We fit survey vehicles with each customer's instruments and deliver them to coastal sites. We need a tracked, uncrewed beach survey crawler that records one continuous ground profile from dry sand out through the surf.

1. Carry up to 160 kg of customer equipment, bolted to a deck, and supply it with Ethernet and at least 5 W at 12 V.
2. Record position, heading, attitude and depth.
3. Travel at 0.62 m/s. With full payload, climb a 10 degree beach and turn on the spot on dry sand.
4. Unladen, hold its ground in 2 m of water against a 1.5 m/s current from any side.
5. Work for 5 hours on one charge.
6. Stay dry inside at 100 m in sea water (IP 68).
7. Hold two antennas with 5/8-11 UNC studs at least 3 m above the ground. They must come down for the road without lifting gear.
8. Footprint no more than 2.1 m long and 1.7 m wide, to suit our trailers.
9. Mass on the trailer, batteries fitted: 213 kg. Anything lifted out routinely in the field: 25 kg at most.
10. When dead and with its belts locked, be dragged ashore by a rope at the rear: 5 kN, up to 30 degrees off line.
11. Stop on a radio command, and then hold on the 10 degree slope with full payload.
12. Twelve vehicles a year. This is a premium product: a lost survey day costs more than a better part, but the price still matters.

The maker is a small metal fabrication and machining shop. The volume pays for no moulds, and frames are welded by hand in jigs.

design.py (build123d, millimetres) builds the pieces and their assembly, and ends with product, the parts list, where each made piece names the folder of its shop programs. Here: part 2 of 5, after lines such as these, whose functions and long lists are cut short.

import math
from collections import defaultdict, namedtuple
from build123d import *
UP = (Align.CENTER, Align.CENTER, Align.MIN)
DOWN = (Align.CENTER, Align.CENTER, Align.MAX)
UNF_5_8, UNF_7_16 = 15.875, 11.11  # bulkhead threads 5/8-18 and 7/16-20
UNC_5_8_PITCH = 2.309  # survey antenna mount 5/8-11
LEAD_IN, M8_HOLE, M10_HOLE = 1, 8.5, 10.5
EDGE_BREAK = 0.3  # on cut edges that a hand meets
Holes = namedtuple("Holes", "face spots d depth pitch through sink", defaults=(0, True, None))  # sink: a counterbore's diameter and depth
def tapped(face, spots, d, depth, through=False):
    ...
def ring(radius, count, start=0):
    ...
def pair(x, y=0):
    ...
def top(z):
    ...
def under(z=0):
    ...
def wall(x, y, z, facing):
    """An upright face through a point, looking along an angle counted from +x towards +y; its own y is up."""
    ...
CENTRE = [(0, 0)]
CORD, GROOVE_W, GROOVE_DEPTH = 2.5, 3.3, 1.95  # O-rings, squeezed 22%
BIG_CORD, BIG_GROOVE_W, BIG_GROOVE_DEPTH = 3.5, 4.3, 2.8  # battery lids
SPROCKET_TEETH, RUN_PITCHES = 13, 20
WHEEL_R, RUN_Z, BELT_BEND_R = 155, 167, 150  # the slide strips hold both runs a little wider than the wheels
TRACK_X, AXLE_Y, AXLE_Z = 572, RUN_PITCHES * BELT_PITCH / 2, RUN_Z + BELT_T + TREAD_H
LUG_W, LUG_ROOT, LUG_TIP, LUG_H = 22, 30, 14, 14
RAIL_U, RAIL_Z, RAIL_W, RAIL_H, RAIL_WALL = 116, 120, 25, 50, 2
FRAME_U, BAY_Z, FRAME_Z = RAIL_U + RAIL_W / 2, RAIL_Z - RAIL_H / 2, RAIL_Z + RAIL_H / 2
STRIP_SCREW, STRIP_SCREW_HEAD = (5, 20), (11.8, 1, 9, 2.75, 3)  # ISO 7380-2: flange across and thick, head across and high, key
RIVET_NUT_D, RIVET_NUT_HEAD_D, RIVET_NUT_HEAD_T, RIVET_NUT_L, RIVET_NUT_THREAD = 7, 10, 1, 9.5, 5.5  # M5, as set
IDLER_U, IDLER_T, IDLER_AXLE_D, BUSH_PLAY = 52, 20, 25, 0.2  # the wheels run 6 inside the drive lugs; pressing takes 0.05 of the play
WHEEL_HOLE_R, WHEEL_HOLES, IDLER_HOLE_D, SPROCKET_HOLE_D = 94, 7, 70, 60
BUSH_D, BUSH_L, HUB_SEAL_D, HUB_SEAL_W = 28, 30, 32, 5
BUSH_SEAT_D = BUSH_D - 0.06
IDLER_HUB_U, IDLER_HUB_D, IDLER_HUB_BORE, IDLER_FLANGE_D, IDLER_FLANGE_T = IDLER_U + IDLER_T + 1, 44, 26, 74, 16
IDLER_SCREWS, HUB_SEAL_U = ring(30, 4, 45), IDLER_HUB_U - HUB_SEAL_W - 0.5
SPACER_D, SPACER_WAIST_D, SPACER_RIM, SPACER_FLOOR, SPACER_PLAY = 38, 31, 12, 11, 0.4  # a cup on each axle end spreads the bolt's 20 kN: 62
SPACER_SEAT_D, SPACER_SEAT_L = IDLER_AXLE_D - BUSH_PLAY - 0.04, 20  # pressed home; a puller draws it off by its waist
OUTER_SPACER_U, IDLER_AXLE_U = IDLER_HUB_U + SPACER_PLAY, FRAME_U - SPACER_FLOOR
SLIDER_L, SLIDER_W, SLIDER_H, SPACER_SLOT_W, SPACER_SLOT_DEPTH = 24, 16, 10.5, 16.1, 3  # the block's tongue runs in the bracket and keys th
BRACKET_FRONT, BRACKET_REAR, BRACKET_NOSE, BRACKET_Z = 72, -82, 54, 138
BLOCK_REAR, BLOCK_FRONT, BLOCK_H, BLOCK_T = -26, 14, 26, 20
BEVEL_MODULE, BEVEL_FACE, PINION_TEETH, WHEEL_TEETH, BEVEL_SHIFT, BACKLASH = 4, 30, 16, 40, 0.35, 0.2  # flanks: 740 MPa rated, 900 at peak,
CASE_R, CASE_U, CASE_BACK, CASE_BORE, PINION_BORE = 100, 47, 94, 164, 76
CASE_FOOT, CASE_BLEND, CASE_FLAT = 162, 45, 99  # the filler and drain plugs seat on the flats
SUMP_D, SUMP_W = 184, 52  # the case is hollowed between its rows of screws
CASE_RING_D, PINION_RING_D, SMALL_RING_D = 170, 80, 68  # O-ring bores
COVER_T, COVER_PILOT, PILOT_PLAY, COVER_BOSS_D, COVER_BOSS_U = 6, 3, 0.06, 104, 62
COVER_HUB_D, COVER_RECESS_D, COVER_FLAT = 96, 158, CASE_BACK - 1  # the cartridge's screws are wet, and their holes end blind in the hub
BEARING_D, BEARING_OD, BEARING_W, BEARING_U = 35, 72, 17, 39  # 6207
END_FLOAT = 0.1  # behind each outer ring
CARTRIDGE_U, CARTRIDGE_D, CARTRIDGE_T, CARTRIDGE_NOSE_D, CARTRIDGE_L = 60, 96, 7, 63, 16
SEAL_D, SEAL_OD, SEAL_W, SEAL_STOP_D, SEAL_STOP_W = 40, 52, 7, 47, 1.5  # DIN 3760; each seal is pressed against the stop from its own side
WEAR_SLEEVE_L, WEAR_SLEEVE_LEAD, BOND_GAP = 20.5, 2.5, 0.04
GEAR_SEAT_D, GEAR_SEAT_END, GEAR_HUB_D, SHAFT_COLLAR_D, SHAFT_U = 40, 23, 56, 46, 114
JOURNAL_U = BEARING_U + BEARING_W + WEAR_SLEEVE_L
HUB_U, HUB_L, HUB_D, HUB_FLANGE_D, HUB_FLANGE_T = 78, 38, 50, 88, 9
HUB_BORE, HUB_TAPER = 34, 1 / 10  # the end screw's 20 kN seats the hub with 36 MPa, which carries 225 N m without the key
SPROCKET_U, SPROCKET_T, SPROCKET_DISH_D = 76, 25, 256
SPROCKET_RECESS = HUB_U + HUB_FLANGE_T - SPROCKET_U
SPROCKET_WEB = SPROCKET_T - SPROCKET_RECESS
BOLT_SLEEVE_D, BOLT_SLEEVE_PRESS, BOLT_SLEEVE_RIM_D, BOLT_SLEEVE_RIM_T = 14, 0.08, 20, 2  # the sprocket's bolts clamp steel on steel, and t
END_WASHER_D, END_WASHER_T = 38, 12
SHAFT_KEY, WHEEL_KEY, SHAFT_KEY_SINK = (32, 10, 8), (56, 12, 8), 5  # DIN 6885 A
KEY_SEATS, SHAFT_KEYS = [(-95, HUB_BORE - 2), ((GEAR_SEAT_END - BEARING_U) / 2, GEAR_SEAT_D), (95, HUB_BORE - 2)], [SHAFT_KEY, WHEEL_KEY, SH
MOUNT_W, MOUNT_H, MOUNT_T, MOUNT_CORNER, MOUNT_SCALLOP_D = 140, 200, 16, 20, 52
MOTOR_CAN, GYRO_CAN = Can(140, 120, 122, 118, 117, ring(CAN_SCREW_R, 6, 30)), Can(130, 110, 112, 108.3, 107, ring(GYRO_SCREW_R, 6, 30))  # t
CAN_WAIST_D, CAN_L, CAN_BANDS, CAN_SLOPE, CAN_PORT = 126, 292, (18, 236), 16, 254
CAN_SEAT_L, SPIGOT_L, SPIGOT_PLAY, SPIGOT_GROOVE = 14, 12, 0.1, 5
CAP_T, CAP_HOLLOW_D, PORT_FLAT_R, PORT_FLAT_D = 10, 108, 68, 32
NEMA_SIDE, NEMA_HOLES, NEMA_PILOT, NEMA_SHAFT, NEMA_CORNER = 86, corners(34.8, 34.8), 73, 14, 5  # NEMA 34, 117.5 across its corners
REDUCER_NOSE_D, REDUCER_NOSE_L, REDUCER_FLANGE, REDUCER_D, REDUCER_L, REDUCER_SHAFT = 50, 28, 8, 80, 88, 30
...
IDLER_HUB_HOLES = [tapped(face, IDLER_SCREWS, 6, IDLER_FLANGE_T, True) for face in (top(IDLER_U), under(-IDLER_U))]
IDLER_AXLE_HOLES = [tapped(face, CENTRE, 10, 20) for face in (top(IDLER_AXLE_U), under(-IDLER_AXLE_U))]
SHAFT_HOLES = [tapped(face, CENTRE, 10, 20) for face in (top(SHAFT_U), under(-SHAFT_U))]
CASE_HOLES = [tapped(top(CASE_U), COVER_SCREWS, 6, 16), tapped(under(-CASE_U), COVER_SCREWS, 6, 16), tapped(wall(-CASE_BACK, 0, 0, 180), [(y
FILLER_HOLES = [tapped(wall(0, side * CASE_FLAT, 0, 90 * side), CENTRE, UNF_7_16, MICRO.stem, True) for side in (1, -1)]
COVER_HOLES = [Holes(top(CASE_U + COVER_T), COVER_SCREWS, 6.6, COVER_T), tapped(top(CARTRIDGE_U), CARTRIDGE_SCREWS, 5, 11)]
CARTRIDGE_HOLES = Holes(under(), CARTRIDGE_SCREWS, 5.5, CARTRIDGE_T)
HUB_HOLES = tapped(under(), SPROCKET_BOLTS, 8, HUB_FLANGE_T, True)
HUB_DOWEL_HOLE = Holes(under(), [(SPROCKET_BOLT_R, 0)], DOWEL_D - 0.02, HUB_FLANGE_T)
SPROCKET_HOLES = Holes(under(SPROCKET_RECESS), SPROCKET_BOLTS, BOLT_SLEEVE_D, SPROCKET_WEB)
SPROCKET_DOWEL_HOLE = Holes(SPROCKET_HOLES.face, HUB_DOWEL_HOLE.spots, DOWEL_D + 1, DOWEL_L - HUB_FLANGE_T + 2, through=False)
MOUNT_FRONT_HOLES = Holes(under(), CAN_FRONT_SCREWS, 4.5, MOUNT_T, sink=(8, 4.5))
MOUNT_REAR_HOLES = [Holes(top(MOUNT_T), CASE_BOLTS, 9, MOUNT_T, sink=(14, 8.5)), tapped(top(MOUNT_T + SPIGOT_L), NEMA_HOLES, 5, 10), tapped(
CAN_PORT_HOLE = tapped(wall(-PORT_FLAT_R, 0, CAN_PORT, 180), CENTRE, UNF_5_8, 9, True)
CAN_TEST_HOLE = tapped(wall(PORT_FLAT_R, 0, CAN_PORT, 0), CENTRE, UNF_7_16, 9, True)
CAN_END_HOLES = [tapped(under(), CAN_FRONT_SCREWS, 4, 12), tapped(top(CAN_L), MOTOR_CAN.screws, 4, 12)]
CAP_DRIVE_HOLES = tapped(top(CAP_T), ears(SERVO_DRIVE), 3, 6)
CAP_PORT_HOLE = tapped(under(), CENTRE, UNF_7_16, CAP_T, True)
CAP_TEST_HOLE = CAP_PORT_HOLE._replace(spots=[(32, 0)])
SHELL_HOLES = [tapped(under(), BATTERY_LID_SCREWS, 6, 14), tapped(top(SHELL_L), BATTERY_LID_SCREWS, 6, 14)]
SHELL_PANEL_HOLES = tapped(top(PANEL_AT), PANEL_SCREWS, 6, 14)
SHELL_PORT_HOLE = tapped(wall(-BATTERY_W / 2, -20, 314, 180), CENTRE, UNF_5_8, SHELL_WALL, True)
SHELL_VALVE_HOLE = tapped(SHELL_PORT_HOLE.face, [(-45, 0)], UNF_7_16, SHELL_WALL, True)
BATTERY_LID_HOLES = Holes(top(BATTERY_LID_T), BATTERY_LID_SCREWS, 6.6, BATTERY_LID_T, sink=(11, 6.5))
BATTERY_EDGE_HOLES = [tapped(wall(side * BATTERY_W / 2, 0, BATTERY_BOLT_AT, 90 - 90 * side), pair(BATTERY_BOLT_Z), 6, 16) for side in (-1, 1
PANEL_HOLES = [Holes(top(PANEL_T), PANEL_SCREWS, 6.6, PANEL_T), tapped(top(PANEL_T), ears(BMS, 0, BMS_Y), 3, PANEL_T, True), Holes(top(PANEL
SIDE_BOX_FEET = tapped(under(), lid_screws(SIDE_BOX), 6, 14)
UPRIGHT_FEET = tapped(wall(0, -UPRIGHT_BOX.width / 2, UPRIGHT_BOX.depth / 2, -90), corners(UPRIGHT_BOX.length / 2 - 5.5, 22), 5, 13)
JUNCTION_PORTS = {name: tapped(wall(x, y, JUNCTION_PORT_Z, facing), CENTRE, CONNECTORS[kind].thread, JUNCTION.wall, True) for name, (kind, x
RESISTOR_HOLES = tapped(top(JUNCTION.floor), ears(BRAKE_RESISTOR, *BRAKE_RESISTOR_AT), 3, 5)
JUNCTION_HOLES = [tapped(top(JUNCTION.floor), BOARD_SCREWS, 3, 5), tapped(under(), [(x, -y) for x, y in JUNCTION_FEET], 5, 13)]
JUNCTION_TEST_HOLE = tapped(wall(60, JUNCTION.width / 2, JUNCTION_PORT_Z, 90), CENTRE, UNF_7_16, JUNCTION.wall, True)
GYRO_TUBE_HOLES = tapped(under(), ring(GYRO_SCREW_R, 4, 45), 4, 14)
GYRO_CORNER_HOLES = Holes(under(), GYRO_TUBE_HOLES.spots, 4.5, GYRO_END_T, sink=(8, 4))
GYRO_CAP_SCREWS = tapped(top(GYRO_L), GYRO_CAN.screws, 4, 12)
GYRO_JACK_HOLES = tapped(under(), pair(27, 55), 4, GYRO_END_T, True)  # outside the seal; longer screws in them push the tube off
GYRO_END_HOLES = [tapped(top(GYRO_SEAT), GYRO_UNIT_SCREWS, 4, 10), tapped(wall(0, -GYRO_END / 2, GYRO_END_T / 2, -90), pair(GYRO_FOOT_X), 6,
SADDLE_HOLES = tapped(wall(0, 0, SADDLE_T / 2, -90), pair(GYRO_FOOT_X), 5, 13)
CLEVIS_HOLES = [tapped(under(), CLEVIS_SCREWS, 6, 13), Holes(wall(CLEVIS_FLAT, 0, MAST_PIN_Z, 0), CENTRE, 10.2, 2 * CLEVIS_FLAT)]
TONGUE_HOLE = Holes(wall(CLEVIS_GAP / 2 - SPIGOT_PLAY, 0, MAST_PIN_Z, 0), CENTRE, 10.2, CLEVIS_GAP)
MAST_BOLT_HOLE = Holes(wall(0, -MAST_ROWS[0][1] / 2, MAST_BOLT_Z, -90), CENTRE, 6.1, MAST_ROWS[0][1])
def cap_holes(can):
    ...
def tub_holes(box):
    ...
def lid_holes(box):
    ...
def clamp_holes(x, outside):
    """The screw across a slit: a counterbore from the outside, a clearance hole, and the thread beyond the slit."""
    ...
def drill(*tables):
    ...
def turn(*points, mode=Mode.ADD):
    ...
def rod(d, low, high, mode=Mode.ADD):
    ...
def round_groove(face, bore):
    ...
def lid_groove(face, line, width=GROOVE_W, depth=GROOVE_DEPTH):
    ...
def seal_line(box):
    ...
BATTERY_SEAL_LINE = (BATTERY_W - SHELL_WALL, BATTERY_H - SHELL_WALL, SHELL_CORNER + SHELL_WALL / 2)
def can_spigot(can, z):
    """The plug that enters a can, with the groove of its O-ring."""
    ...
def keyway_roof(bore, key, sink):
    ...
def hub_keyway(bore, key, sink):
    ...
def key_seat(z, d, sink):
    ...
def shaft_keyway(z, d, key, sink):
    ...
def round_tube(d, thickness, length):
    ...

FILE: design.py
def make_idler_hub():
    """It joins both wheels, so that their bushes stand far apart; a seal at each end keeps its grease in and the sand out."""
    seal, waist, pilot = HUB_SEAL_U, IDLER_U - IDLER_FLANGE_T, IDLER_HUB_D - SPIGOT_PLAY
    half = [(IDLER_HUB_D, waist), (IDLER_FLANGE_D, waist), (IDLER_FLANGE_D, IDLER_U, 0.5), (pilot, IDLER_U), (pilot, IDLER_HUB_U, LEAD_IN), (HUB_SEAL_D, IDLER_HUB_U, 0.5),
            (HUB_SEAL_D, seal), (BUSH_SEAT_D, seal, 0.5), (BUSH_SEAT_D, seal - BUSH_L), (IDLER_HUB_BORE, seal - BUSH_L)]
    with BuildPart() as hub:
        turn(*half, *[(d, -z, *edge) for d, z, *edge in half[::-1]])
        drill(*IDLER_HUB_HOLES)
    return hub.part


def make_idler_axle():
    d = IDLER_AXLE_D - BUSH_PLAY
    with BuildPart() as axle:
        turn((0, -IDLER_AXLE_U), (d, -IDLER_AXLE_U, LEAD_IN), (d, IDLER_AXLE_U, LEAD_IN), (0, IDLER_AXLE_U))
        drill(*IDLER_AXLE_HOLES)
    return axle.part


OUTER_SPACER_L = FRAME_U - OUTER_SPACER_U


def make_spacer():
    length, floor = OUTER_SPACER_L, OUTER_SPACER_L - SPACER_FLOOR
    seat = floor - SPACER_SEAT_L
    with BuildPart() as spacer:
        turn((IDLER_AXLE_D, 0), (SPACER_D, 0, 0.5), (SPACER_D, SPACER_RIM), (SPACER_WAIST_D, SPACER_RIM), (SPACER_WAIST_D, length - SPACER_RIM), (SPACER_D, length - SPACER_RIM),
             (SPACER_D, length, 0.5), (M10_HOLE, length), (M10_HOLE, floor), (SPACER_SEAT_D, floor), (SPACER_SEAT_D, seat), (IDLER_AXLE_D, seat - LEAD_IN))
        with Locations((0, 0, length)):
            Box(SPACER_D, SPACER_SLOT_W, SPACER_SLOT_DEPTH, align=DOWN, mode=Mode.SUBTRACT)
    return spacer.part


def make_idler_bush():
    with BuildPart() as bush:
        turn((IDLER_AXLE_D, -BUSH_L), (BUSH_D, -BUSH_L, 0.5), (BUSH_D, 0), (IDLER_AXLE_D, 0))
    return bush.part


def make_hub_seal():
    d = IDLER_AXLE_D
    with BuildPart() as seal:
        turn((d + 1, 0), (HUB_SEAL_D, 0, 0.5), (HUB_SEAL_D, HUB_SEAL_W), (HUB_SEAL_D - 2, HUB_SEAL_W), (HUB_SEAL_D - 2, 1.5), (d + 3, 1.5), (d + 2, 4.5), (d + 0.5, 4.5), (d - 0.8, 3.5), (d + 1, 1.5))
    return seal.part


def make_tension_block():
    with BuildPart() as block:
        with BuildSketch():
            with Locations(((BLOCK_FRONT + BLOCK_REAR) / 2, 0)):
                RectangleRounded(BLOCK_FRONT - BLOCK_REAR, BLOCK_H, 3)
        extrude(amount=BLOCK_T)
        with BuildSketch():
            SlotOverall(SLIDER_L, SLIDER_W)
        extrude(amount=-SLIDER_H)
        chamfer(block.edges().group_by(Axis.Z)[0], 0.5)
        drill(*BLOCK_HOLES)
    return block.part


# ======== Drive
def make_gear_case():
    with BuildPart() as case:
        with BuildSketch() as outline:
            Circle(CASE_R)
            Rectangle(CASE_R, CASE_FOOT, align=(Align.MAX, Align.CENTER))
            with Locations((-CASE_BACK, 0)):
                Rectangle(2 * CASE_R, 2 * CASE_FLAT, align=(Align.MIN, Align.CENTER), mode=Mode.INTERSECT)
            fillet([v for v in outline.vertices() if abs(abs(v.Y) - CASE_FOOT / 2) < 0.01 and v.X > 1 - CASE_BACK], CASE_BLEND)
            Circle(CASE_BORE / 2, mode=Mode.SUBTRACT)
        extrude(amount=CASE_U, both=True)
        chamfer([e for e in case.edges() if e.is_closed], 0.5)
        with Locations(wall(-CASE_BACK, 0, 0, 180)):
            Cylinder(PINION_BORE / 2, CASE_BACK, align=DOWN, mode=Mode.SUBTRACT)
        chamfer(case.faces().sort_by(Axis.X)[0].inner_wires()[0].edges(), 0.5)
        for face in (top(CASE_U), under(-CASE_U)):
            round_groove(face, CASE_RING_D)
        rod(SUMP_D, -SUMP_W / 2, SUMP_W / 2, Mode.SUBTRACT)
        drill(*CASE_HOLES, *FILLER_HOLES)
    return case.part


def make_bearing_cover():
    inside, flange, shoulder, pilot = CASE_U - COVER_PILOT, CASE_U + COVER_T, BEARING_U + BEARING_W + END_FLOAT, CASE_BORE - 2 * PILOT_PLAY
    with BuildPart() as cover:
        turn((BEARING_OD, BEARING_U, LEAD_IN), (COVER_HUB_D, BEARING_U, 0.5), (COVER_HUB_D, CASE_U), (COVER_RECESS_D, CASE_U), (COVER_RECESS_D, inside), (pilot, inside, 0.5),
             (pilot, CASE_U), (2 * CASE_R, CASE_U, 0.5), (2 * CASE_R, flange, LEAD_IN), (COVER_BOSS_D, flange, 3),
             (COVER_BOSS_D, COVER_BOSS_U, LEAD_IN), (CARTRIDGE_D, COVER_BOSS_U, 0.5), (CARTRIDGE_D, CARTRIDGE_U), (SEAL_D + 2, CARTRIDGE_U),
             (SEAL_D + 2, shoulder + 1), (BEARING_OD - 9, shoulder + 1), (BEARING_OD - 9, shoulder), (BEARING_OD, shoulder))
        split(bisect_by=Plane.YZ.offset(-COVER_FLAT))  # clears the reducer plate
        drill(*COVER_HOLES)
    return cover.part


def make_seal_cartridge():
    d = CARTRIDGE_D - PILOT_PLAY
    with BuildPart() as cartridge:
        turn((SEAL_OD, 0, 0.5), (d, 0, 0.5), (d, CARTRIDGE_T, 0.5), (CARTRIDGE_NOSE_D, CARTRIDGE_T), (CARTRIDGE_NOSE_D, CARTRIDGE_L, LEAD_IN), (SEAL_OD, CARTRIDGE_L, LEAD_IN),
             (SEAL_OD, SEAL_W + SEAL_STOP_W), (SEAL_STOP_D, SEAL_W + SEAL_STOP_W), (SEAL_STOP_D, SEAL_W), (SEAL_OD, SEAL_W))
        round_groove(under(), SMALL_RING_D)
        drill(CARTRIDGE_HOLES)
    return cartridge.part


JOURNAL_D, SHRINK_SEAT_D = BEARING_D + 0.01, GEAR_SEAT_D + 0.05  # k6 in the bearings; s6 in the bevel wheel, whose grip alone carries the peak torque


def taper_d(u):
    return HUB_BORE - HUB_TAPER * (u - HUB_U)


def make_drive_shaft():
    def end(side):
        return [(JOURNAL_D, side * BEARING_U), (JOURNAL_D, side * JOURNAL_U), (taper_d(cone), side * cone), (taper_d(SHAFT_U), side * SHAFT_U, LEAD_IN), (0, side * SHAFT_U)]

    seat, cone = SHRINK_SEAT_D, JOURNAL_U + 0.5
    with BuildPart() as shaft:
        turn(*end(-1)[::-1], (seat, -BEARING_U, 0.5), (seat, GEAR_SEAT_END), (SHAFT_COLLAR_D, GEAR_SEAT_END, 0.5), (SHAFT_COLLAR_D, BEARING_U, 0.5), *end(1))
        for (z, d), key in zip(KEY_SEATS, SHAFT_KEYS):
            shaft_keyway(z, d, key, SHAFT_KEY_SINK)
        drill(*SHAFT_HOLES)
    return shaft.part


def make_sprocket_hub():
    pilot = HUB_D - SPIGOT_PLAY
    with BuildPart() as hub:
        turn((HUB_BORE, 0, 0.5), (HUB_FLANGE_D, 0, 0.5), (HUB_FLANGE_D, HUB_FLANGE_T, 0.5), (pilot, HUB_FLANGE_T), (pilot, HUB_L, LEAD_IN), (taper_d(HUB_U + HUB_L), HUB_L))
        hub_keyway(KEY_SEATS[0][1], SHAFT_KEY, SHAFT_KEY_SINK)
        drill(HUB_HOLES, HUB_DOWEL_HOLE)
    return hub.part


def make_sprocket():
    with BuildPart() as sprocket:
        with BuildSketch():
            Circle(WHEEL_R)
            Circle(HUB_D / 2, mode=Mode.SUBTRACT)
            with BuildSketch(mode=Mode.PRIVATE) as gullet:  # deeper than the lug, to shed sand and weed
                Polygon(*pair(LUG_TIP / 2 - 1, WHEEL_R - LUG_H - 3), *pair(-LUG_ROOT / 2 - 2, WHEEL_R + 3), align=None)
                fillet(gullet.vertices().group_by(Axis.Y)[0], 7)
            with PolarLocations(0, SPROCKET_TEETH, -90):
                add(gullet.sketch, mode=Mode.SUBTRACT)
            with PolarLocations(WHEEL_HOLE_R, WHEEL_HOLES):
                Circle(SPROCKET_HOLE_D / 2, mode=Mode.SUBTRACT)
        extrude(amount=SPROCKET_T)
        rod(SPROCKET_DISH_D, 0, SPROCKET_RECESS, Mode.SUBTRACT)
        turn((0, SPROCKET_RECESS), (HUB_D + 2 * LEAD_IN, SPROCKET_RECESS), (HUB_D, SPROCKET_RECESS + LEAD_IN), (0, SPROCKET_RECESS + LEAD_IN), mode=Mode.SUBTRACT)
        drill(SPROCKET_HOLES, SPROCKET_DOWEL_HOLE)
    return sprocket.part


def make_sprocket_sleeve():
    d = BOLT_SLEEVE_D + BOLT_SLEEVE_PRESS
    with BuildPart() as sleeve:
        turn((M8_HOLE, -BOLT_SLEEVE_RIM_T), (BOLT_SLEEVE_RIM_D, -BOLT_SLEEVE_RIM_T), (BOLT_SLEEVE_RIM_D, 0), (d, 0), (d, SPROCKET_WEB, 0.3), (M8_HOLE, SPROCKET_WEB))
    return sleeve.part


def make_disc(d, bore, thickness):
    with BuildPart() as disc:
        with BuildSketch():
            Circle(d / 2)
            Circle(bore / 2, mode=Mode.SUBTRACT)
        extrude(amount=thickness)
    return disc.part


def make_end_washer():
    with BuildPart() as washer:
        turn((M10_HOLE, 0), (END_WASHER_D, 0, 0.5), (END_WASHER_D, END_WASHER_T, 2), (M10_HOLE, END_WASHER_T))
    return washer.part

def make_reducer_plate():
    pilot = PINION_BORE - PILOT_PLAY
    with BuildPart() as plate:
        with BuildSketch():
            RectangleRounded(MOUNT_W, MOUNT_H, MOUNT_CORNER)
            with Locations(ring(MOUNT_H / 2, 2, 90)):
                Circle(MOUNT_SCALLOP_D / 2, mode=Mode.SUBTRACT)
        extrude(amount=MOUNT_T)
        can_spigot(MOTOR_CAN, MOUNT_T)
        turn((0, 0), (0, -COVER_PILOT), (pilot, -COVER_PILOT, 0.5), (pilot, 0))
        Hole(REDUCER_NOSE_D / 2)
        chamfer(plate.faces().sort_by(Axis.Z)[-1].inner_wires()[0].edges(), LEAD_IN)
        round_groove(under(), PINION_RING_D)
        drill(MOUNT_FRONT_HOLES, *MOUNT_REAR_HOLES)
    return plate.part


def can_bore(can, length):
    seat = CAN_SEAT_L
    return [(can.seat, length, LEAD_IN), (can.seat, length - seat), (can.bore, length - seat - 1), (can.bore, seat + 1), (can.seat, seat), (can.seat, 0, LEAD_IN)]


CAN_WAIST = [(MOTOR_CAN.d, CAN_BANDS[0]), (CAN_WAIST_D, CAN_BANDS[0] + CAN_SLOPE), (CAN_WAIST_D, CAN_BANDS[1] - CAN_SLOPE), (MOTOR_CAN.d, CAN_BANDS[1])]


def make_motor_can():
    with BuildPart() as can:
        turn((MOTOR_CAN.d, 0), *CAN_WAIST, (MOTOR_CAN.d, CAN_L), *can_bore(MOTOR_CAN, CAN_L))
        with Locations(CAN_PORT_HOLE.face, CAN_TEST_HOLE.face):
            Cylinder(PORT_FLAT_D / 2, 5, align=UP, mode=Mode.SUBTRACT)
        drill(CAN_PORT_HOLE, CAN_TEST_HOLE, *CAN_END_HOLES)
    return can.part


def cap_blank(can):
    with BuildPart() as blank:
        turn((0, 0), (can.d, 0, LEAD_IN), (can.d, CAP_T), (0, CAP_T))
        can_spigot(can, CAP_T)
    return blank.part


def make_can_cap():
    with BuildPart() as cap:
        add(cap_blank(MOTOR_CAN))
        rod(CAP_HOLLOW_D, CAP_T, CAP_T + SPIGOT_L, Mode.SUBTRACT)
        drill(cap_holes(MOTOR_CAN), CAP_DRIVE_HOLES)
    return cap.part


def make_gyro_cap():
    with BuildPart() as cap:
        add(cap_blank(GYRO_CAN))
        rod(GYRO_CAP_HOLLOW_D, CAP_T, CAP_T + SPIGOT_L, Mode.SUBTRACT)
        drill(cap_holes(GYRO_CAN), CAP_PORT_HOLE, CAP_TEST_HOLE)
    return cap.part


def bevel_teeth(teeth, mate, shift):
    """Straight bevel teeth about z with their apex at the origin, and the corners (diameter, z) of the blank under them, toe first."""
    cone, pressure = math.atan2(teeth, mate), math.radians(20)
    heel = BEVEL_MODULE * math.hypot(teeth, mate) / 2
    toe, pitch = heel - BEVEL_FACE, heel * math.tan(cone)
    base, root, tip = pitch * math.cos(pressure), pitch - (1.25 - shift) * BEVEL_MODULE, pitch + (1 + shift) * BEVEL_MODULE
    half = (BEVEL_MODULE * (math.pi / 2 + 2 * shift * math.tan(pressure)) - BACKLASH / 2) / (2 * pitch)
    along, across = Vector(math.sin(cone), 0, math.cos(cone)), Vector(math.cos(cone), 0, -math.sin(cone))

    def flank(r):
        roll = math.acos(base / r)
        angle = half + math.tan(pressure) - pressure - math.tan(roll) + roll
        return r * math.cos(angle) - pitch, r * math.sin(angle)

    def blank(distance, below=0):
        spot = along * distance + across * ((root - pitch) * distance / heel - below)
        return 2 * spot.X, spot.Z

    curve = [flank(r) for r in (max(base, root), pitch, tip)]
    with BuildPart() as tooth:
        for distance in (toe, heel):
            right, left = ([(x * distance / heel, side * y * distance / heel) for x, y in [(root - pitch - 1, curve[0][1]), *curve]] for side in (1, -1))
            with BuildSketch(Plane(along * distance, x_dir=across, z_dir=along)):
                with BuildLine():
                    Polyline(left[1], left[0], right[0], right[1])
                    ThreePointArc(*right[1:])
                    Line(right[3], left[3])
                    ThreePointArc(*left[:0:-1])
                make_face()
        loft(ruled=True)
    return [Rot(0, 0, k * 360 / teeth) * tooth.part for k in range(teeth)], [blank(toe - 0.3, 1), blank(toe - 0.3), blank(heel + 0.3), blank(heel + 0.3, 5)]


def make_bevel_wheel():
    teeth, rim = bevel_teeth(WHEEL_TEETH, PINION_TEETH, -BEVEL_SHIFT)
    back = BEARING_U - 1.5
    with BuildPart() as wheel:
        turn((GEAR_SEAT_D, -GEAR_SEAT_END, LEAD_IN), (GEAR_HUB_D, -GEAR_SEAT_END), (GEAR_HUB_D, rim[0][1]), *rim, (rim[0][0], back), (GEAR_HUB_D, back), (SHAFT_COLLAR_D - 1, BEARING_U), (GEAR_SEAT_D, BEARING_U))
        add(teeth)
        hub_keyway(GEAR_SEAT_D, WHEEL_KEY, SHAFT_KEY_SINK)
    return wheel.part


def spline(low, high, mode=Mode.ADD):
    """The teeth of the reducer's shaft or, cut away with their play, of the pinion's bore."""
    bore, middle = mode == Mode.SUBTRACT, SPLINE_D / 2 - 0.55 * SPLINE_MODULE
    root, tip = (middle + SPLINE_MODULE * k for k in ((-0.45, 0.55) if bore else (-0.65, 0.45)))
    flank = [(r, math.pi * SPLINE_MODULE / 4 + 0.01 * bore + (middle - r) * math.tan(math.radians(30))) for r in (root - 0.2, tip)]
    with BuildSketch(top(low)) as section:
        Circle(root)
        with PolarLocations(0, SPLINE_TEETH):
            Polygon(*[(r, -half) for r, half in flank], *flank[::-1], align=None)
    extrude(section.sketch, amount=high - low, mode=mode)


def make_bevel_pinion():
    teeth, rim = bevel_teeth(PINION_TEETH, WHEEL_TEETH, BEVEL_SHIFT)
    with BuildPart() as pinion:
        turn((0, PINION_TOE), (PINION_WASHER[0] + 4, PINION_TOE), *rim[1:3], (PINION_HUB_D, rim[2][1] + 3), (PINION_HUB_D, PINION_BACK, LEAD_IN), (0, PINION_BACK))
        add(teeth)
        spline(PINION_TOE, PINION_BACK, Mode.SUBTRACT)
    return pinion.part


def nema_flange(z, thickness, turned=0):
    with BuildSketch(top(z)) as square:
        RectangleRounded(NEMA_SIDE, NEMA_SIDE, NEMA_CORNER, rotation=turned)
    extrude(square.sketch, amount=thickness)


MOTOR_SCREWS = tapped(top(REDUCER_L), ring(math.hypot(*NEMA_HOLES[0]), 4), 5, 14, True)


def make_reducer_case():
    """Its origin is the output flange; the input flange stands at 45 degrees, so that a driver reaches both sets of screws."""
    with BuildPart() as case:
        turn((0, -REDUCER_NOSE_L), (REDUCER_NOSE_D - 0.04, -REDUCER_NOSE_L, LEAD_IN), (REDUCER_NOSE_D - 0.04, 0), (REDUCER_D, 0), (REDUCER_D, REDUCER_L), (0, REDUCER_L))
        nema_flange(0, REDUCER_FLANGE)
        nema_flange(REDUCER_L - MOTOR_SCREWS.depth, MOTOR_SCREWS.depth, 45)
        for d, low, high in [(REDUCER_SHAFT + 0.06, -REDUCER_NOSE_L, 12), (66, 11.9, 48.1), (30.06, 48, REDUCER_L), (38, 59.9, 66.1), (NEMA_PILOT, REDUCER_L - 3, REDUCER_L)]:
            rod(d, low, high, Mode.SUBTRACT)
        drill(Holes(top(REDUCER_FLANGE), NEMA_HOLES, 5.5, REDUCER_FLANGE), MOTOR_SCREWS)
    return case.part


SPLINE_END = PINION_TOE + 1 - REDUCER_AT
CARRIER_HOLE = tapped(under(SPLINE_END), CENTRE, 10, 24)


def make_reducer_carrier():
    shoulder = PINION_BACK - REDUCER_AT
    with BuildPart() as carrier:
        turn((0, shoulder), (REDUCER_SHAFT, shoulder), (REDUCER_SHAFT, 12), (64, 12), (64, 48), (14.2, 48), (14.2, 29), (0, 29))
        spline(SPLINE_END, shoulder)
        drill(CARRIER_HOLE)
    return carrier.part


def make_reducer_sun():
    with BuildPart() as sun:
        turn((0, 30), (14, 30, 0.5), (14, 49), (30, 49), (30, 60), (36, 60), (36, 66), (30, 66), (30, 83), (NEMA_SHAFT, 83, 0.5), (NEMA_SHAFT, 56), (0, 56))
        with Locations((0, 0, 56)):
            Box(keyway_roof(NEMA_SHAFT, MOTOR_KEY, MOTOR_KEY_SINK), MOTOR_KEY[1], 30, align=(Align.MIN, Align.CENTER, Align.MIN), mode=Mode.SUBTRACT)
    return sun.part


def make_motor_stator():
    with BuildPart() as stator:
        nema_flange(0, MOTOR_FRAME_L)
        with Locations([(x * 1.1, y * 1.1, MOTOR_FLANGE) for x, y in NEMA_HOLES]):
            Cylinder(11, MOTOR_L, align=UP, mode=Mode.SUBTRACT)
        rod(NEMA_PILOT - 0.04, -2.5, 0)
        rod(80, MOTOR_FRAME_L, MOTOR_L)  # the cover of brake and encoder
        rod(NEMA_SHAFT + 0.06, -2.5, MOTOR_L - 8, Mode.SUBTRACT)
        rod(46, 13.9, 78.1, Mode.SUBTRACT)
        drill(Holes(top(MOTOR_FLANGE), NEMA_HOLES, 5.5, MOTOR_FLANGE))
    return stator.part


def make_motor_rotor():
    with BuildPart() as rotor:
        turn((0, -30), (NEMA_SHAFT, -30, 0.5), (NEMA_SHAFT, MOTOR_L - 10), (0, MOTOR_L - 10))
        rod(45, 14, 78)
        with BuildSketch(key_seat(-18, NEMA_SHAFT, MOTOR_KEY_SINK)):
            SlotOverall(*MOTOR_KEY[:2])
        extrude(amount=MOTOR_KEY[2])
    return rotor.part


def make_bearing_inner():
    with BuildPart() as inner:
        turn((BEARING_D, 0, 0.5), (46, 0), (46, 4), (63, 4), (63, BEARING_W - 4), (46, BEARING_W - 4), (46, BEARING_W), (BEARING_D, BEARING_W, 0.5))
    return inner.part


def make_bearing_outer():
    with BuildPart() as outer:
        turn((BEARING_OD, 0, LEAD_IN), (BEARING_OD, BEARING_W, LEAD_IN), (61, BEARING_W), (46.1, BEARING_W - 0.5), (46.1, BEARING_W - 3.95), (63.06, BEARING_W - 3.95), (63.06, 3.95), (46.1, 3.95), (46.1, 0.5), (61, 0))
    return outer.part


def make_lip_seal():
    d = SEAL_D
    with BuildPart() as seal:  # its lip faces the sea, and the bearing cover backs it
        turn((d + 2, 0), (SEAL_OD, 0, 0.5), (SEAL_OD, SEAL_W, 0.5), (SEAL_OD - 4, SEAL_W), (SEAL_OD - 4, 2), (d + 4, 2), (d + 4, 6.5), (d + 2, 6.5), (d - 1, 5), (d + 2, 2))
    return seal.part


def make_mud_seal():
    with BuildPart() as seal:  # three lips, with grease between and behind them
        turn((SEAL_D + 3, 0), (SEAL_OD, 0, 0.5), (SEAL_OD, SEAL_W, 0.5), (SEAL_D + 3, SEAL_W), *[(SEAL_D + (-1 if z % 2 else 3), z) for z in (5, 4, 3, 2, 1)])
    return seal.part


def make_wear_sleeve():
    bore = JOURNAL_D + BOND_GAP
    with BuildPart() as sleeve:  # its cone starts inside the seals' lips
        turn((bore, 0, 0.5), (SEAL_D, 0), (SEAL_D, WEAR_SLEEVE_L - WEAR_SLEEVE_LEAD), (SEAL_D - 2, WEAR_SLEEVE_L), (bore, WEAR_SLEEVE_L))
    return sleeve.part


def make_key(length, width, height):
    with BuildPart() as key:
        with BuildSketch():
            SlotOverall(length, width)
        extrude(amount=height)
    return key.part


# ======== Batteries
def shell_section():
    inside = BATTERY_H - 2 * SHELL_WALL
    with BuildSketch() as section:
        RectangleRounded(BATTERY_W, BATTERY_H, 3)
        RectangleRounded(BATTERY_W - 2 * SHELL_WALL, inside, SHELL_CORNER, mode=Mode.SUBTRACT)
        Rectangle(SHELL_WEB, inside)  # props the wide walls against 100 m of water
        with Locations([(0, side * ((BATTERY_H - SHELL_BOSS[1]) / 2 - 1)) for side in (-1, 1)]):
            RectangleRounded(*SHELL_BOSS)
    return section.sketch


def make_battery_shell():
    with BuildPart() as shell:  # too deep to mill and too weak if welded, so cut from the maker's own extrusion, a tonne in three years
        extrude(shell_section(), amount=SHELL_L)
        with BuildSketch(top(PANEL_AT)):
            RectangleRounded(*WEB_CUT, WEB_CUT_R)
        extrude(amount=SHELL_L, mode=Mode.SUBTRACT)
        for side in (-1, 1):
            with BuildSketch(Plane.XZ.offset(side * BATTERY_H / 2)):
                with Locations(pair(*SHELL_RECESS_AT)):
                    RectangleRounded(*SHELL_RECESS)
            extrude(amount=-side * SHELL_RECESS_DEPTH, mode=Mode.SUBTRACT)
        drill(*SHELL_HOLES, SHELL_PANEL_HOLES, SHELL_PORT_HOLE, SHELL_VALVE_HOLE)
    return shell.part


def make_battery_lid(pocket_depth, *holes):
    with BuildPart() as lid:
        with BuildSketch() as outline:  # its whole lower edge is a skid, which rides on a frame tie from rail to rail
            with Locations((0, -BAY_Z)):
                Rectangle(BATTERY_W, BAY_Z + BATTERY_H / 2, align=(Align.CENTER, Align.MIN))
            chamfer(outline.vertices().group_by(Axis.Y)[0], SKID_CHAMFER)
        extrude(amount=BATTERY_LID_T)
        with BuildSketch(top(BATTERY_LID_T)):
            with Locations(pair(LID_POCKET_X)):
                RectangleRounded(*LID_POCKET)
        extrude(amount=-pocket_depth, mode=Mode.SUBTRACT)
        lid_groove(under(), BATTERY_SEAL_LINE, BIG_GROOVE_W, BIG_GROOVE_DEPTH)
        drill(BATTERY_LID_HOLES, *BATTERY_EDGE_HOLES, *holes)
    return lid.part


def make_battery_panel():
    with BuildPart() as panel:
        with BuildSketch() as outline:
            RectangleRounded(PANEL_W, PANEL_H, 18)
            RectangleRounded(WEB_CUT[0] - 6, WEB_CUT[1] - 1, 8)
            fillet([v for v in outline.vertices() if abs(abs(v.Y) - PANEL_H / 2) < 0.01 and abs(v.X) < WEB_CUT[0]], 3.5)
            with Locations(pair(CELLS_X)):
                with Locations(pair(TERMINAL_X, TERMINAL_Y)):
                    Circle(TERMINAL_HOLE_D / 2, mode=Mode.SUBTRACT)
            for spots, window in PANEL_WINDOWS:
                with Locations(spots):
                    RectangleRounded(*window, mode=Mode.SUBTRACT)
        extrude(amount=PANEL_T)
        drill(*PANEL_HOLES)
    return panel.part


END_PAD = (CELLS_W - 18, CELLS_H - 20, CELLS_CORNER)


def make_cell_pad(outline):
    with BuildPart() as pad:
        with BuildSketch():
            RectangleRounded(*outline)
        extrude(amount=FOAM_T)
    return pad.part


def socket(kind, at, out):
    width, height, depth = PLUG_SIZES[kind]
    with Locations(Plane(at, x_dir=(1, 0, 0) if out[2] else (0, 1, 0), z_dir=out)):
        Box(width + 0.4, height + 0.4, depth + 0.2, align=DOWN, mode=Mode.SUBTRACT)
        if kind in CONTACTS:
            with Locations(CONTACTS[kind][1]):
                Cylinder(CONTACTS[kind][0] / 2, depth + 1, align=DOWN)


TERMINALS = tapped(top(CELLS_L + TERMINAL_H), pair(TERMINAL_X, TERMINAL_Y), 6, 12, True)


def make_cell_module():
    with BuildPart() as module:
        with BuildSketch():
            RectangleRounded(CELLS_W - 4, CELLS_H - 4, CELLS_CORNER - 2)
        extrude(amount=CELLS_L)
        with BuildSketch(*[top(1 + k * CELLS_L / 8) for k in range(8)]):  # eight cells, each in its frame
            RectangleRounded(CELLS_W, CELLS_H, CELLS_CORNER)
        extrude(amount=CELLS_L / 8 - 2)
        with Locations(TERMINALS.spots):
            rod(TERMINAL_D, CELLS_L, CELLS_L + TERMINAL_H)
        drill(TERMINALS)
        socket(BALANCE_PLUG, (0, BALANCE_Y, CELLS_L), Z_OUT)
    return module.part


def tag_strip(span):
    Box(span + TAG_W, TAG_W, TAG_T, align=UP)
    drill(Holes(top(TAG_T), pair(span / 2), 6.6, TAG_T))


def make_cell_link():
    with BuildPart() as link:
        tag_strip(LINK_SPAN)
    return link.part


def make_pack_fuse():
    with BuildPart() as fuse:
        tag_strip(FUSE_SPAN)
        with Locations((0, 0, (FUSE_D + TAG_T) / 2)):
            Cylinder(FUSE_D / 2, FUSE_L, rotation=(0, 90, 0))
    return fuse.part


INSERT_HOLE = tapped(top(TERMINAL_H), CENTRE, 6, TERMINAL_H - 1, True)


def make_fuse_post():
    with BuildPart() as post:
        turn((0, 1), (INSERT_D, 1, 0.5), (INSERT_D, PANEL_T), (TAG_W, PANEL_T), (TAG_W, TERMINAL_H), (0, TERMINAL_H))
        drill(INSERT_HOLE)
    return post.part


def make_unit(unit, ear_t=EAR_T):
    with BuildPart() as case:
        with BuildSketch():
            RectangleRounded(unit.length, unit.width, 2)
        extrude(amount=unit.height)
        with BuildSketch():
            RectangleRounded(unit.length + 2 * EAR_L, 16, 4)
        extrude(amount=ear_t)
        drill(Holes(top(ear_t), ears(unit), 3.4, ear_t))
        for kind, at, out in unit.sockets.values():
            socket(kind, at, out)
    return case.part


# ======== Housings
def tub(box):
    with BuildSketch() as outline:
        RectangleRounded(box.length, box.width, HOUSING_EDGE_R)
    extrude(outline.sketch, amount=box.depth)
    with BuildSketch(top(box.floor)) as pocket:
        RectangleRounded(box.length - 2 * box.wall, box.width - 2 * box.wall, box.corner)
    extrude(pocket.sketch, amount=box.depth, mode=Mode.SUBTRACT)
    lid_groove(top(box.depth), seal_line(box))
    drill(tub_holes(box))


def make_lid(box, *holes):
    with BuildPart() as lid:
        with BuildSketch():
            RectangleRounded(box.length, box.width, HOUSING_EDGE_R)
        extrude(amount=LID_T)
        chamfer(lid.edges().group_by(Axis.Z)[-1], LEAD_IN)
        drill(lid_holes(box), *holes)
    return lid.part


def make_side_housing():
    with BuildPart() as housing:
        tub(SIDE_BOX)
        drill(SIDE_BOX_FEET)
    return housing.part


def make_upright_box(ports):
    edge = UPRIGHT_BOX.width / 2
    with BuildPart() as box:
        tub(UPRIGHT_BOX)
        with BuildSketch(Plane.YZ):
            Polygon((edge - UPRIGHT_BEVEL, 0), (edge, 0), (edge, UPRIGHT_BEVEL), align=None)
        extrude(amount=UPRIGHT_BOX.length, both=True, mode=Mode.SUBTRACT)
        drill(UPRIGHT_FEET, *ports)
    return box.part


def make_junction_box():
    with BuildPart() as box:
        tub(JUNCTION)
        drill(*JUNCTION_HOLES, RESISTOR_HOLES, JUNCTION_TEST_HOLE, *JUNCTION_PORTS.values())
    return box.part


def make_power_board():
    with BuildPart() as board:
        Box(BOARD_L, BOARD_W, BOARD_T, align=UP)
        drill(Holes(top(BOARD_T), BOARD_SCREWS, 3.2, BOARD_T), Holes(top(BOARD_T), BLADE_FUSES.values(), FUSE_PEG_D, BOARD_T))
    return board.part


def make_gyro_tube():
    with BuildPart() as tube:
        turn((GYRO_CAN.d, 0), (GYRO_CAN.d, GYRO_L), *can_bore(GYRO_CAN, GYRO_L))
        drill(GYRO_CAP_SCREWS, GYRO_TUBE_HOLES)
    return tube.part


def make_hose_clamp():
    with BuildPart() as clamp:
        with BuildSketch():
            Circle(GYRO_CAN.d / 2 + HOSE_CLAMP_T)
            with Locations((0, GYRO_CAN.d / 2)):
                Rectangle(WORM_L, WORM_D / 2)
            Circle(GYRO_CAN.d / 2, mode=Mode.SUBTRACT)
        extrude(amount=HOSE_CLAMP_W / 2, both=True)
        worm = wall(WORM_L / 2, (GYRO_CAN.d + WORM_D) / 2 + HOSE_CLAMP_T, 0, 0)
        with Locations(worm):
            Cylinder(WORM_D / 2, WORM_L, align=DOWN)
        with BuildSketch(worm):
            RegularPolygon(7 / 2, 6, major_radius=False)
        extrude(amount=6)
    return clamp.part


def make_gyro_end():
    with BuildPart() as end:
        with BuildSketch():
            RectangleRounded(GYRO_END, GYRO_END, HOUSING_EDGE_R)
        extrude(amount=GYRO_END_T)
        chamfer(end.edges().filter_by(Plane.XY), EDGE_BREAK)
        can_spigot(GYRO_CAN, GYRO_END_T)
        rod(GYRO_HOLLOW_D, GYRO_END_T / 2, GYRO_SEAT, Mode.SUBTRACT)
        drill(*GYRO_END_HOLES, GYRO_CORNER_HOLES, GYRO_JACK_HOLES)
    return end.part


def make_gyro_saddle():
    with BuildPart() as saddle:
        Box(SADDLE_W, SADDLE_H, SADDLE_T, align=(Align.CENTER, Align.MIN, Align.MIN))
        with Locations((0, GYRO_END / 2)):
            Hole(GYRO_CAN.d / 2)
        drill(SADDLE_HOLES)
    return saddle.part


def make_gyro():
    with BuildPart() as gyro:
        turn((0, 0), (102, 0), (102, 8), (GYRO_UNIT_D, 8), (GYRO_UNIT_D, GYRO_UNIT_L, 3), (0, GYRO_UNIT_L))
        drill(Holes(top(8), GYRO_UNIT_SCREWS, 4.5, 8))
        socket(*GYRO_SOCKET)
    return gyro.part


# ======== Bridge and deck
def make_cross_tube():
    with BuildPart() as tube:
        round_tube(CROSS_D, CROSS_WALL, 2 * (CROSS_X + SOCKET_L))
        drill(CROSS_SCREWS)
    return tube.part


def make_eye_boss():
    with BuildPart() as boss:
        with BuildSketch():
            Rectangle(EYE_BOSS_W, EYE_BOSS_TOP, align=(Align.CENTER, Align.MIN))
            Circle(CROSS_D / 2, mode=Mode.SUBTRACT)
        extrude(amount=EYE_BOSS_W)
        drill(EYE_BOSS_HOLE)
    return boss.part


def make_tube_band():
    with BuildPart() as band:
        with BuildSketch():
            Circle(CROSS_D / 2 + TUBE_BAND_T)
            with Locations((0, -CROSS_D / 2)):
                Rectangle(8, 6, align=(Align.CENTER, Align.MAX))
            Circle(CROSS_D / 2, mode=Mode.SUBTRACT)
        extrude(amount=TUBE_BAND_W / 2, both=True)
    return band.part


LENGTH_TUBE = (CROSS_YS[1] - CROSS_YS[0], TUBE_WALL, CROSS_D, LENGTH_TUBE_SHORT, TUBE_FLOOD_HOLE)
MIDDLE_TUBE = (*LENGTH_TUBE, MIDDLE_TUBE_HOLES)
DECK_TUBE = (TUBE_X, DECK_TUBE_WALL, TUBE_D, DECK_TUBE_SHORT, DECK_TUBE_HOLE, DECK_FLOOD_HOLE)


def make_notched_tube(span, thickness, notch_d, short, *holes):
    with BuildPart() as tube:
        round_tube(TUBE_D, thickness, span - 2 * short)
        with Locations(pair(span / 2)):
            Cylinder(notch_d / 2, 2 * TUBE_D, rotation=(90, 0, 0), mode=Mode.SUBTRACT)
        drill(*holes)
    return tube.part


def make_hanger():
    """Its origin lies under the cross tube, at the height of the axles."""
    head = BRIDGE_Z - AXLE_Z
    with BuildPart() as hanger:
        with BuildSketch() as outline:
            near, far, upper, lower = HANGER_LEG - HANGER_LEG_W / 2, HANGER_LEG + HANGER_LEG_W / 2, HANGER_BOLTS[1][0] + 16, HANGER_BOLTS[2][0] + 16
            Polygon((-HANGER_HEAD_R, head - HANGER_HEAD_R), (near, -10), (near, -BRACKET_Z), (lower, -BRACKET_Z), (lower, -BAY_Z - 7), (far, -70), (far, 50),
                    (upper, BAY_Z + 7), (upper, BRACKET_Z), (near, BRACKET_Z), (-HANGER_HEAD_R, head + HANGER_HEAD_R), align=None)
            fillet(outline.vertices(), 12)
        extrude(amount=HANGER_T)
        drill(HANGER_SOCKET, HANGER_HOLES, HANGER_ANODE_HOLE)
    return hanger.part

def make_brace():
    with BuildPart() as brace:
        with BuildSketch() as outline:
            Polygon(*BRACE_OUTLINE, *[(-x, y) for x, y in BRACE_OUTLINE[::-1]], align=None)
            Polygon(*BRACE_WINDOW, align=None, mode=Mode.SUBTRACT)
            fillet(outline.vertices(), 5)
            with Locations([(x, CROSS_YS[1] - JUNCTION_Y - y) for x, y in JUNCTION_FEET] + BRACE_HOLES.spots):
                Circle(BRACE_HOLES.d / 2, mode=Mode.SUBTRACT)
            with Locations(pair(TUBE_BAND_X, BRACE_OUTLINE[0][1])):
                Circle(BRACE_NOTCH_D / 2, mode=Mode.SUBTRACT)
        extrude(amount=DECK_T)
    return brace.part


def make_tow_lug():
    with BuildPart() as lug:
        with BuildSketch():
            Polygon((0, -TOW_LUG_W / 2), (0, TOW_LUG_W / 2), (-TOW_BACK, TOW_EYE_D / 2), (-TOW_BACK, -TOW_EYE_D / 2), align=None)
            Circle(CROSS_D / 2, mode=Mode.SUBTRACT)
            with Locations(TOW_LUG_HOLE.spots):
                Circle(TOW_EYE_D / 2)
        extrude(amount=TOW_LUG_T)
        drill(TOW_LUG_HOLE)
    return lug.part


def make_tow_pin():
    head, shoulder, d = TOW_HEAD_X, -TOW_SHOULDER_X, TOW_PIN_D - TOW_PLAY
    relief, tip = -TOW_RELIEF_X - TOW_RELIEF_L, shoulder - TOW_STUD_L
    with BuildPart() as pin:
        turn((0, tip), (TOW_THREAD, tip, 1.5), (TOW_THREAD, relief), (TOW_RELIEF_D, relief), (TOW_RELIEF_D, -TOW_RELIEF_X), (TOW_THREAD, -TOW_RELIEF_X), (TOW_THREAD, shoulder),
             (d, shoulder, 0.5), (d, head), (TOW_HEAD_D, head), (TOW_HEAD_D, head + TOW_STUD_L, 2), (0, head + TOW_STUD_L))
        drill(TOW_BAR_HOLE)
    return pin.part


def make_tow_collar():
    with BuildPart() as collar:
        turn((TOW_PIN_D, 0, 0.5), (TOW_COLLAR_D, 0, LEAD_IN), (TOW_COLLAR_D, TOW_COLLAR_W, LEAD_IN), (TOW_PIN_D, TOW_COLLAR_W, 0.5))
        drill(TOW_COLLAR_HOLE)
    return collar.part


def facing(way, x, y, z):
    """A place whose own z looks forward (way 1) or aft (-1), with its y up."""
    return wall(x, y, z, 90 * way).location


def mouths(place, holes, out=0):
    """The places over a piece's holes, looking out of them."""
    return [place * holes.face.location * Pos(x, y, out - (holes.sink[1] if holes.sink else 0)) for x, y in holes.spots]


UPRIGHT_PLACES = [facing(way, UPRIGHT_X, UPRIGHT_GAP_Y - way * (UPRIGHT_GAP / 2 + LID_T + UPRIGHT_BOX.depth), DECK_Z + UPRIGHT_BOX.width / 2) for way in (1, -1)]
GYRO_PLACE, SADDLE_PLACE, MAST_FOOT = facing(1, GYRO_X, GYRO_Y, DECK_Z + GYRO_END / 2), facing(1, GYRO_X, SADDLE_Y, DECK_Z), Pos(0, MAST_Y, DECK_Z)
DECK_FIXINGS = [(UPRIGHT_PLACES[0], UPRIGHT_FEET), (UPRIGHT_PLACES[1], UPRIGHT_FEET), (GYRO_PLACE, GYRO_END_HOLES[1]), (SADDLE_PLACE, SADDLE_HOLES), (MAST_FOOT, CLEVIS_HOLES[0])]


def make_deck():
    with BuildPart() as deck:
        with BuildSketch():
            RectangleRounded(DECK_W, DECK_L, 15)
            for place, holes in DECK_FIXINGS:
                with Locations([(m.position.X, m.position.Y - MAST_Y) for m in mouths(place, holes)]):
                    Circle((holes.d + 1) / 2, mode=Mode.SUBTRACT)
            with Locations(DECK_BOLTS):
                Circle(7 / 2, mode=Mode.SUBTRACT)
            with Locations(DECK_CABLE_HOLE):
                Circle(DECK_CABLE_D / 2, mode=Mode.SUBTRACT)
            with Locations(PAYLOAD_HOLES):
                Circle(9 / 2, mode=Mode.SUBTRACT)
            with Locations(DECK_SLOTS):
                SlotOverall(*DECK_SLOT[::-1], rotation=90, mode=Mode.SUBTRACT)
            for spot, window in DECK_WINDOWS:
                with Locations(spot):
                    RectangleRounded(*window, mode=Mode.SUBTRACT)
        extrude(amount=DECK_T)
    return deck.part


def make_grommet():
    lip = DECK_CABLE_D + 6
    with BuildPart() as grommet:
        turn((GROMMET_BORE, -2, 1), (lip, -2, 1), (lip, 0), (DECK_CABLE_D, 0), (DECK_CABLE_D, DECK_T), (lip, DECK_T), (lip, DECK_T + 2, 1), (GROMMET_BORE, DECK_T + 2, 1))
    return grommet.part


# ======== Mast and rigging
def mast_d(z):
    (z0, d0), (z1, d1) = next(rows for rows in zip(MAST_ROWS, MAST_ROWS[1:]) if z <= rows[1][0])
    return d0 + (d1 - d0) * (z - z0) / (z1 - z0)


def make_mast():
    with BuildPart() as mast:
        turn(*[(d, z - DECK_Z) for z, d in MAST_ROWS], *[(d - 2 * MAST_WALL, z - DECK_Z) for z, d in MAST_ROWS[::-1]])
        drill(MAST_BOLT_HOLE)
    return mast.part


def make_mast_clevis():
    with BuildPart() as clevis:
        with BuildSketch():
            Circle(CLEVIS_D / 2)
            Rectangle(2 * CLEVIS_FLAT, CLEVIS_D, mode=Mode.INTERSECT)
        extrude(amount=CLEVIS_H)
        with Locations((0, 0, CLEVIS_FLOOR)):
            Box(CLEVIS_GAP, CLEVIS_D, CLEVIS_H, align=UP, mode=Mode.SUBTRACT)
        chamfer([e for e in clevis.edges().group_by(Axis.Z)[-1].filter_by(Axis.Y) if abs(e.center().X) < CLEVIS_GAP], LEAD_IN)
        drill(*CLEVIS_HOLES)
    return clevis.part


def spigot_blank():
    seat, pin = MAST_ROWS[0][0] - DECK_Z, MAST_ROWS[0][1] - 2 * MAST_WALL - MAST_PLAY
    with BuildPart() as blank:
        turn((0, TONGUE_LOW), (SPIGOT_NECK_D, TONGUE_LOW, 8), (SPIGOT_NECK_D, seat, 0.5), (pin, seat), (pin, seat + MAST_SPIGOT_L, 3), (0, seat + MAST_SPIGOT_L))
    return blank.part


def make_mast_spigot():
    with BuildPart() as spigot:
        add(spigot_blank())
        with Locations(pair(CLEVIS_GAP - SPIGOT_PLAY)):
            Box(CLEVIS_GAP, 2 * SPIGOT_NECK_D, TONGUE_HIGH, align=UP, mode=Mode.SUBTRACT)
        drill(TONGUE_HOLE, MAST_BOLT_HOLE)
    return spigot.part


COLLAR_HOLES = [Holes(top(COLLAR_T), COLLAR_EYES, 6.6, COLLAR_T), *clamp_holes(COLLAR_SCREW_X, COLLAR_SPOT_Y)]
HEAD_HOLES = [Holes(top(COLLAR_T), ANTENNAS, UNF_5_8, COLLAR_T, UNC_5_8_PITCH), *clamp_holes(HEAD_SCREW_X, CLAMP_SEAT)]


def slit_bore(d):
    turn((0, 0), (d, 0), (d, COLLAR_T - LEAD_IN), (d + 2 * LEAD_IN, COLLAR_T), (0, COLLAR_T), mode=Mode.SUBTRACT)
    Box(COLLAR_D, SLIT_W, COLLAR_T, align=(Align.MIN, Align.CENTER, Align.MIN), mode=Mode.SUBTRACT)


def make_guy_collar():
    with BuildPart() as collar:
        rod(COLLAR_D, 0, COLLAR_T)
        slit_bore(mast_d(COLLAR_Z))
        with Locations(COLLAR_HOLES[1].face):
            Cylinder(COLLAR_SPOT_D / 2, COLLAR_D / 2 - COLLAR_SPOT_Y, align=UP, mode=Mode.SUBTRACT)
        drill(*COLLAR_HOLES)
    return collar.part


def bracket_outline():
    with BuildSketch() as outline:
        Circle(HEAD_R)
        for x, y in ANTENNAS:
            SlotCenterPoint((x / 2, y / 2), (x, y), HEAD_ARM_W)
        Rectangle(HEAD_SCREW_X + 11, 2 * CLAMP_SEAT, align=(Align.MIN, Align.CENTER))
        fillet([v for v in outline.vertices() if abs(math.hypot(v.X, v.Y) - HEAD_R) < 0.01], 5.5)
    return outline.sketch


def make_antenna_bracket():
    with BuildPart() as bracket:
        extrude(bracket_outline(), amount=COLLAR_T)
        slit_bore(mast_d(DISC_Z))
        drill(*HEAD_HOLES)
    return bracket.part


def make_ground_plane():
    return make_disc(DISC_D, 16.5, DISC_T)


def make_antenna():
    with BuildPart() as antenna:
        turn((0, -PUCK_STUD), (UNF_5_8, -PUCK_STUD, LEAD_IN), (UNF_5_8, 0), (PUCK_D, 0), (PUCK_D - 2, PUCK_H, 3), (0, PUCK_H))
        socket(*ANTENNA_SOCKET)
    return antenna.part


def oval_link(length, width, wire, z=0):
    """A ring of round wire in the xz plane; its inside runs from z to z + length."""
    with BuildSketch(Plane.XZ) as path:
        with Locations((0, z + length / 2)):
            SlotOverall(length + wire, width + wire, rotation=90)
    with BuildSketch(Plane(((width + wire) / 2, 0, z + length / 2))) as section:
        Circle(wire / 2)
    sweep(section.sketch, path=path.sketch.wire())


def eye_height(size):
    return size[2] / 2 + size[3] + 3


def make_eye_bolt(size):
    d, shank, eye, wire = size
    with BuildPart() as bolt:
        turn((0, -shank), (d, -shank, 0.6), (d, 0), (2 * d + 2, 0), (2 * d + 2, 2), (wire - 1, wire), (0, wire))
        with Locations((0, 0, eye_height(size))):
            Torus((eye + wire) / 2, wire / 2, rotation=(90, 0, 0))
    return bolt.part


def make_link(length, width, wire):
    with BuildPart() as link:
        oval_link(length, width, wire)
        with Locations(((width + wire) / 2, 0, length / 2)):  # the gate
            Cylinder(wire * 0.75, (length - width) * 0.7)
    return link.part


def make_turnbuckle():
    with BuildPart() as buckle:
        for z in (0, TURNBUCKLE_L - 16):
            oval_link(16, 12, 5, z)
        rod(4.6, 18.5, TURNBUCKLE_L - 18.5)
        rod(6, 24, TURNBUCKLE_L - 24)
        with BuildSketch(Plane.XZ):
            with Locations((0, TURNBUCKLE_L / 2)):
                RectangleRounded(20, 110, 6)
                RectangleRounded(10, 84, 2, mode=Mode.SUBTRACT)
        extrude(amount=5, both=True)
        rod(8, TURNBUCKLE_L / 2 - 15, TURNBUCKLE_L / 2 + 15, Mode.SUBTRACT)
    return buckle.part


def make_guy_eye():
    with BuildPart() as eye:
        oval_link(24, 12, 5)
        turn((0, 25.5), (11, 25.5, 1), (11, GUY_EYE_L - 6, 1), (GUY_D, GUY_EYE_L), (0, GUY_EYE_L))
    return eye.part


# ======== Standard parts
CAP_HEADS = {3: (5.5, 2.5), 4: (7, 3), 5: (8.5, 4), 6: (10, 5), 8: (13, 6), 10: (16, 8)}  # ISO 4762: head, key
HEXAGONS = {6: (10, 4, 5.2, 7), 8: (13, 5.3, 6.8, 9.2), 10: (16, 6.4, 8.4, 11.4), 16: (24, 10, 14.8, 19.6)}  # across flats, bolt head, nut, locknut


def hexagon(flats, low, high, mode=Mode.ADD):
    with BuildSketch(top(low)) as outline:
        RegularPolygon(flats / 2, 6, major_radius=False)
    extrude(outline.sketch, amount=high - low, mode=mode)


def shank(d, length):
    turn((0, -length), (d, -length, min(0.12 * d, 0.6)), (d, 0), (0, 0))


def make_cap_screw(d, length):
    head, key = CAP_HEADS[d]
    with BuildPart() as screw:
        shank(d, length)
        turn((0, 0), (head, 0), (head, d, d / 10), (0, d))
        hexagon(key, 0.45 * d, d, Mode.SUBTRACT)
    return screw.part


def make_hex_bolt(d, length):
    with BuildPart() as bolt:
        shank(d, length)
        hexagon(HEXAGONS[d][0], 0, HEXAGONS[d][1])
    return bolt.part


def make_flange_bolt():
    with BuildPart() as bolt:  # DIN 6921 M8 x 25
        shank(8, 25)
        turn((0, 0), (18, 0), (18, 1.2), (12, 2.4), (0, 2.4))
        hexagon(13, 0, 8.1)
    return bolt.part


def make_strip_screw():
    flange, rim, head, height, key = STRIP_SCREW_HEAD
    with BuildPart() as screw:
        shank(*STRIP_SCREW)
        turn((0, 0), (flange, 0), (flange, rim), (head, rim), (STRIP_SCREW[0], height), (0, height))
        hexagon(key, rim / 2, height, Mode.SUBTRACT)
    return screw.part


def make_locknut(d):
    flats, _, body, height = HEXAGONS[d]
    with BuildPart() as nut:
        hexagon(flats, 0, body)
        turn((0, body), (0.94 * flats, body), (0.8 * flats, height), (0, height))
        Hole(d / 2)
    return nut.part


RIVET_NUT_HOLE = tapped(top(RIVET_NUT_THREAD - RIVET_NUT_L), CENTRE, 5, RIVET_NUT_THREAD, True)


def make_rivet_nut():
    d, neck = RIVET_NUT_D, RIVET_NUT_THREAD - RIVET_NUT_L
    with BuildPart() as nut:  # its neck is folded to a collar behind the rail's wall
        turn((0, -RIVET_NUT_L), (d, -RIVET_NUT_L, 0.4), (d, -RAIL_WALL - 1.3), (9.4, -RAIL_WALL - 1.3, 0.4), (9.4, -RAIL_WALL), (d, -RAIL_WALL), (d, 0),
             (RIVET_NUT_HEAD_D, 0), (RIVET_NUT_HEAD_D, RIVET_NUT_HEAD_T), (5.6, RIVET_NUT_HEAD_T), (5.6, neck), (0, neck))
        drill(RIVET_NUT_HOLE)
    return nut.part


def make_set_screw():
    with BuildPart() as screw:
        shank(*SET_SCREW)
        hexagon(SET_SCREW[0] / 2, -3, 0, Mode.SUBTRACT)
    return screw.part


def make_pin(d, length):
    with BuildPart() as pin:
        turn((0, -length), (d, -length, 0.6), (d, 0, 0.6), (0, 0))
    return pin.part


def make_standoff():
    with BuildPart() as standoff:
        shank(3, 4)
        hexagon(5.5, 0, STANDOFF_H)
        rod(3, STANDOFF_H - 6, STANDOFF_H, Mode.SUBTRACT)
    return standoff.part


def make_o_ring(bore):
    with BuildPart() as seal:
        Torus((bore + CORD) / 2, CORD / 2)
    return seal.part


def make_lid_seal(line, cord=CORD):
    with BuildPart() as seal:
        with BuildSketch(mode=Mode.PRIVATE) as path:
            RectangleRounded(*line)
        with BuildSketch(Plane.XZ):
            with Locations((line[0] / 2, 0)):
                Circle(cord / 2)
        sweep(path=path.sketch.wire())
    return seal.part


def contacts(size, pins):
    """Pins, or their sockets, on a ring whose one empty place is the key."""
    spots = ring(size.lock / 2 - size.pin - 2, size.contacts + 1)[1:] if size.contacts > 1 else CENTRE
    with Locations([(x, y, size.nose) for x, y in spots]):
        Cylinder(size.pin / 2, CONTACT_L - 0.5 * pins, align=UP if size.male else DOWN, mode=Mode.ADD if pins else Mode.SUBTRACT)


def make_bulkhead(kind):
    size = CONNECTORS[kind]
    with BuildPart() as bulkhead:
        shank(size.thread, size.stem)
        hexagon(size.flats, 0, size.hex_h)
        turn((0, size.hex_h), (size.lock, size.hex_h), (size.lock, size.lock_end, 0.5), (size.lock - 3, size.lock_end), (size.lock - 3, size.nose, 0.5), (0, size.nose))
        contacts(size, size.male)
    return bulkhead.part
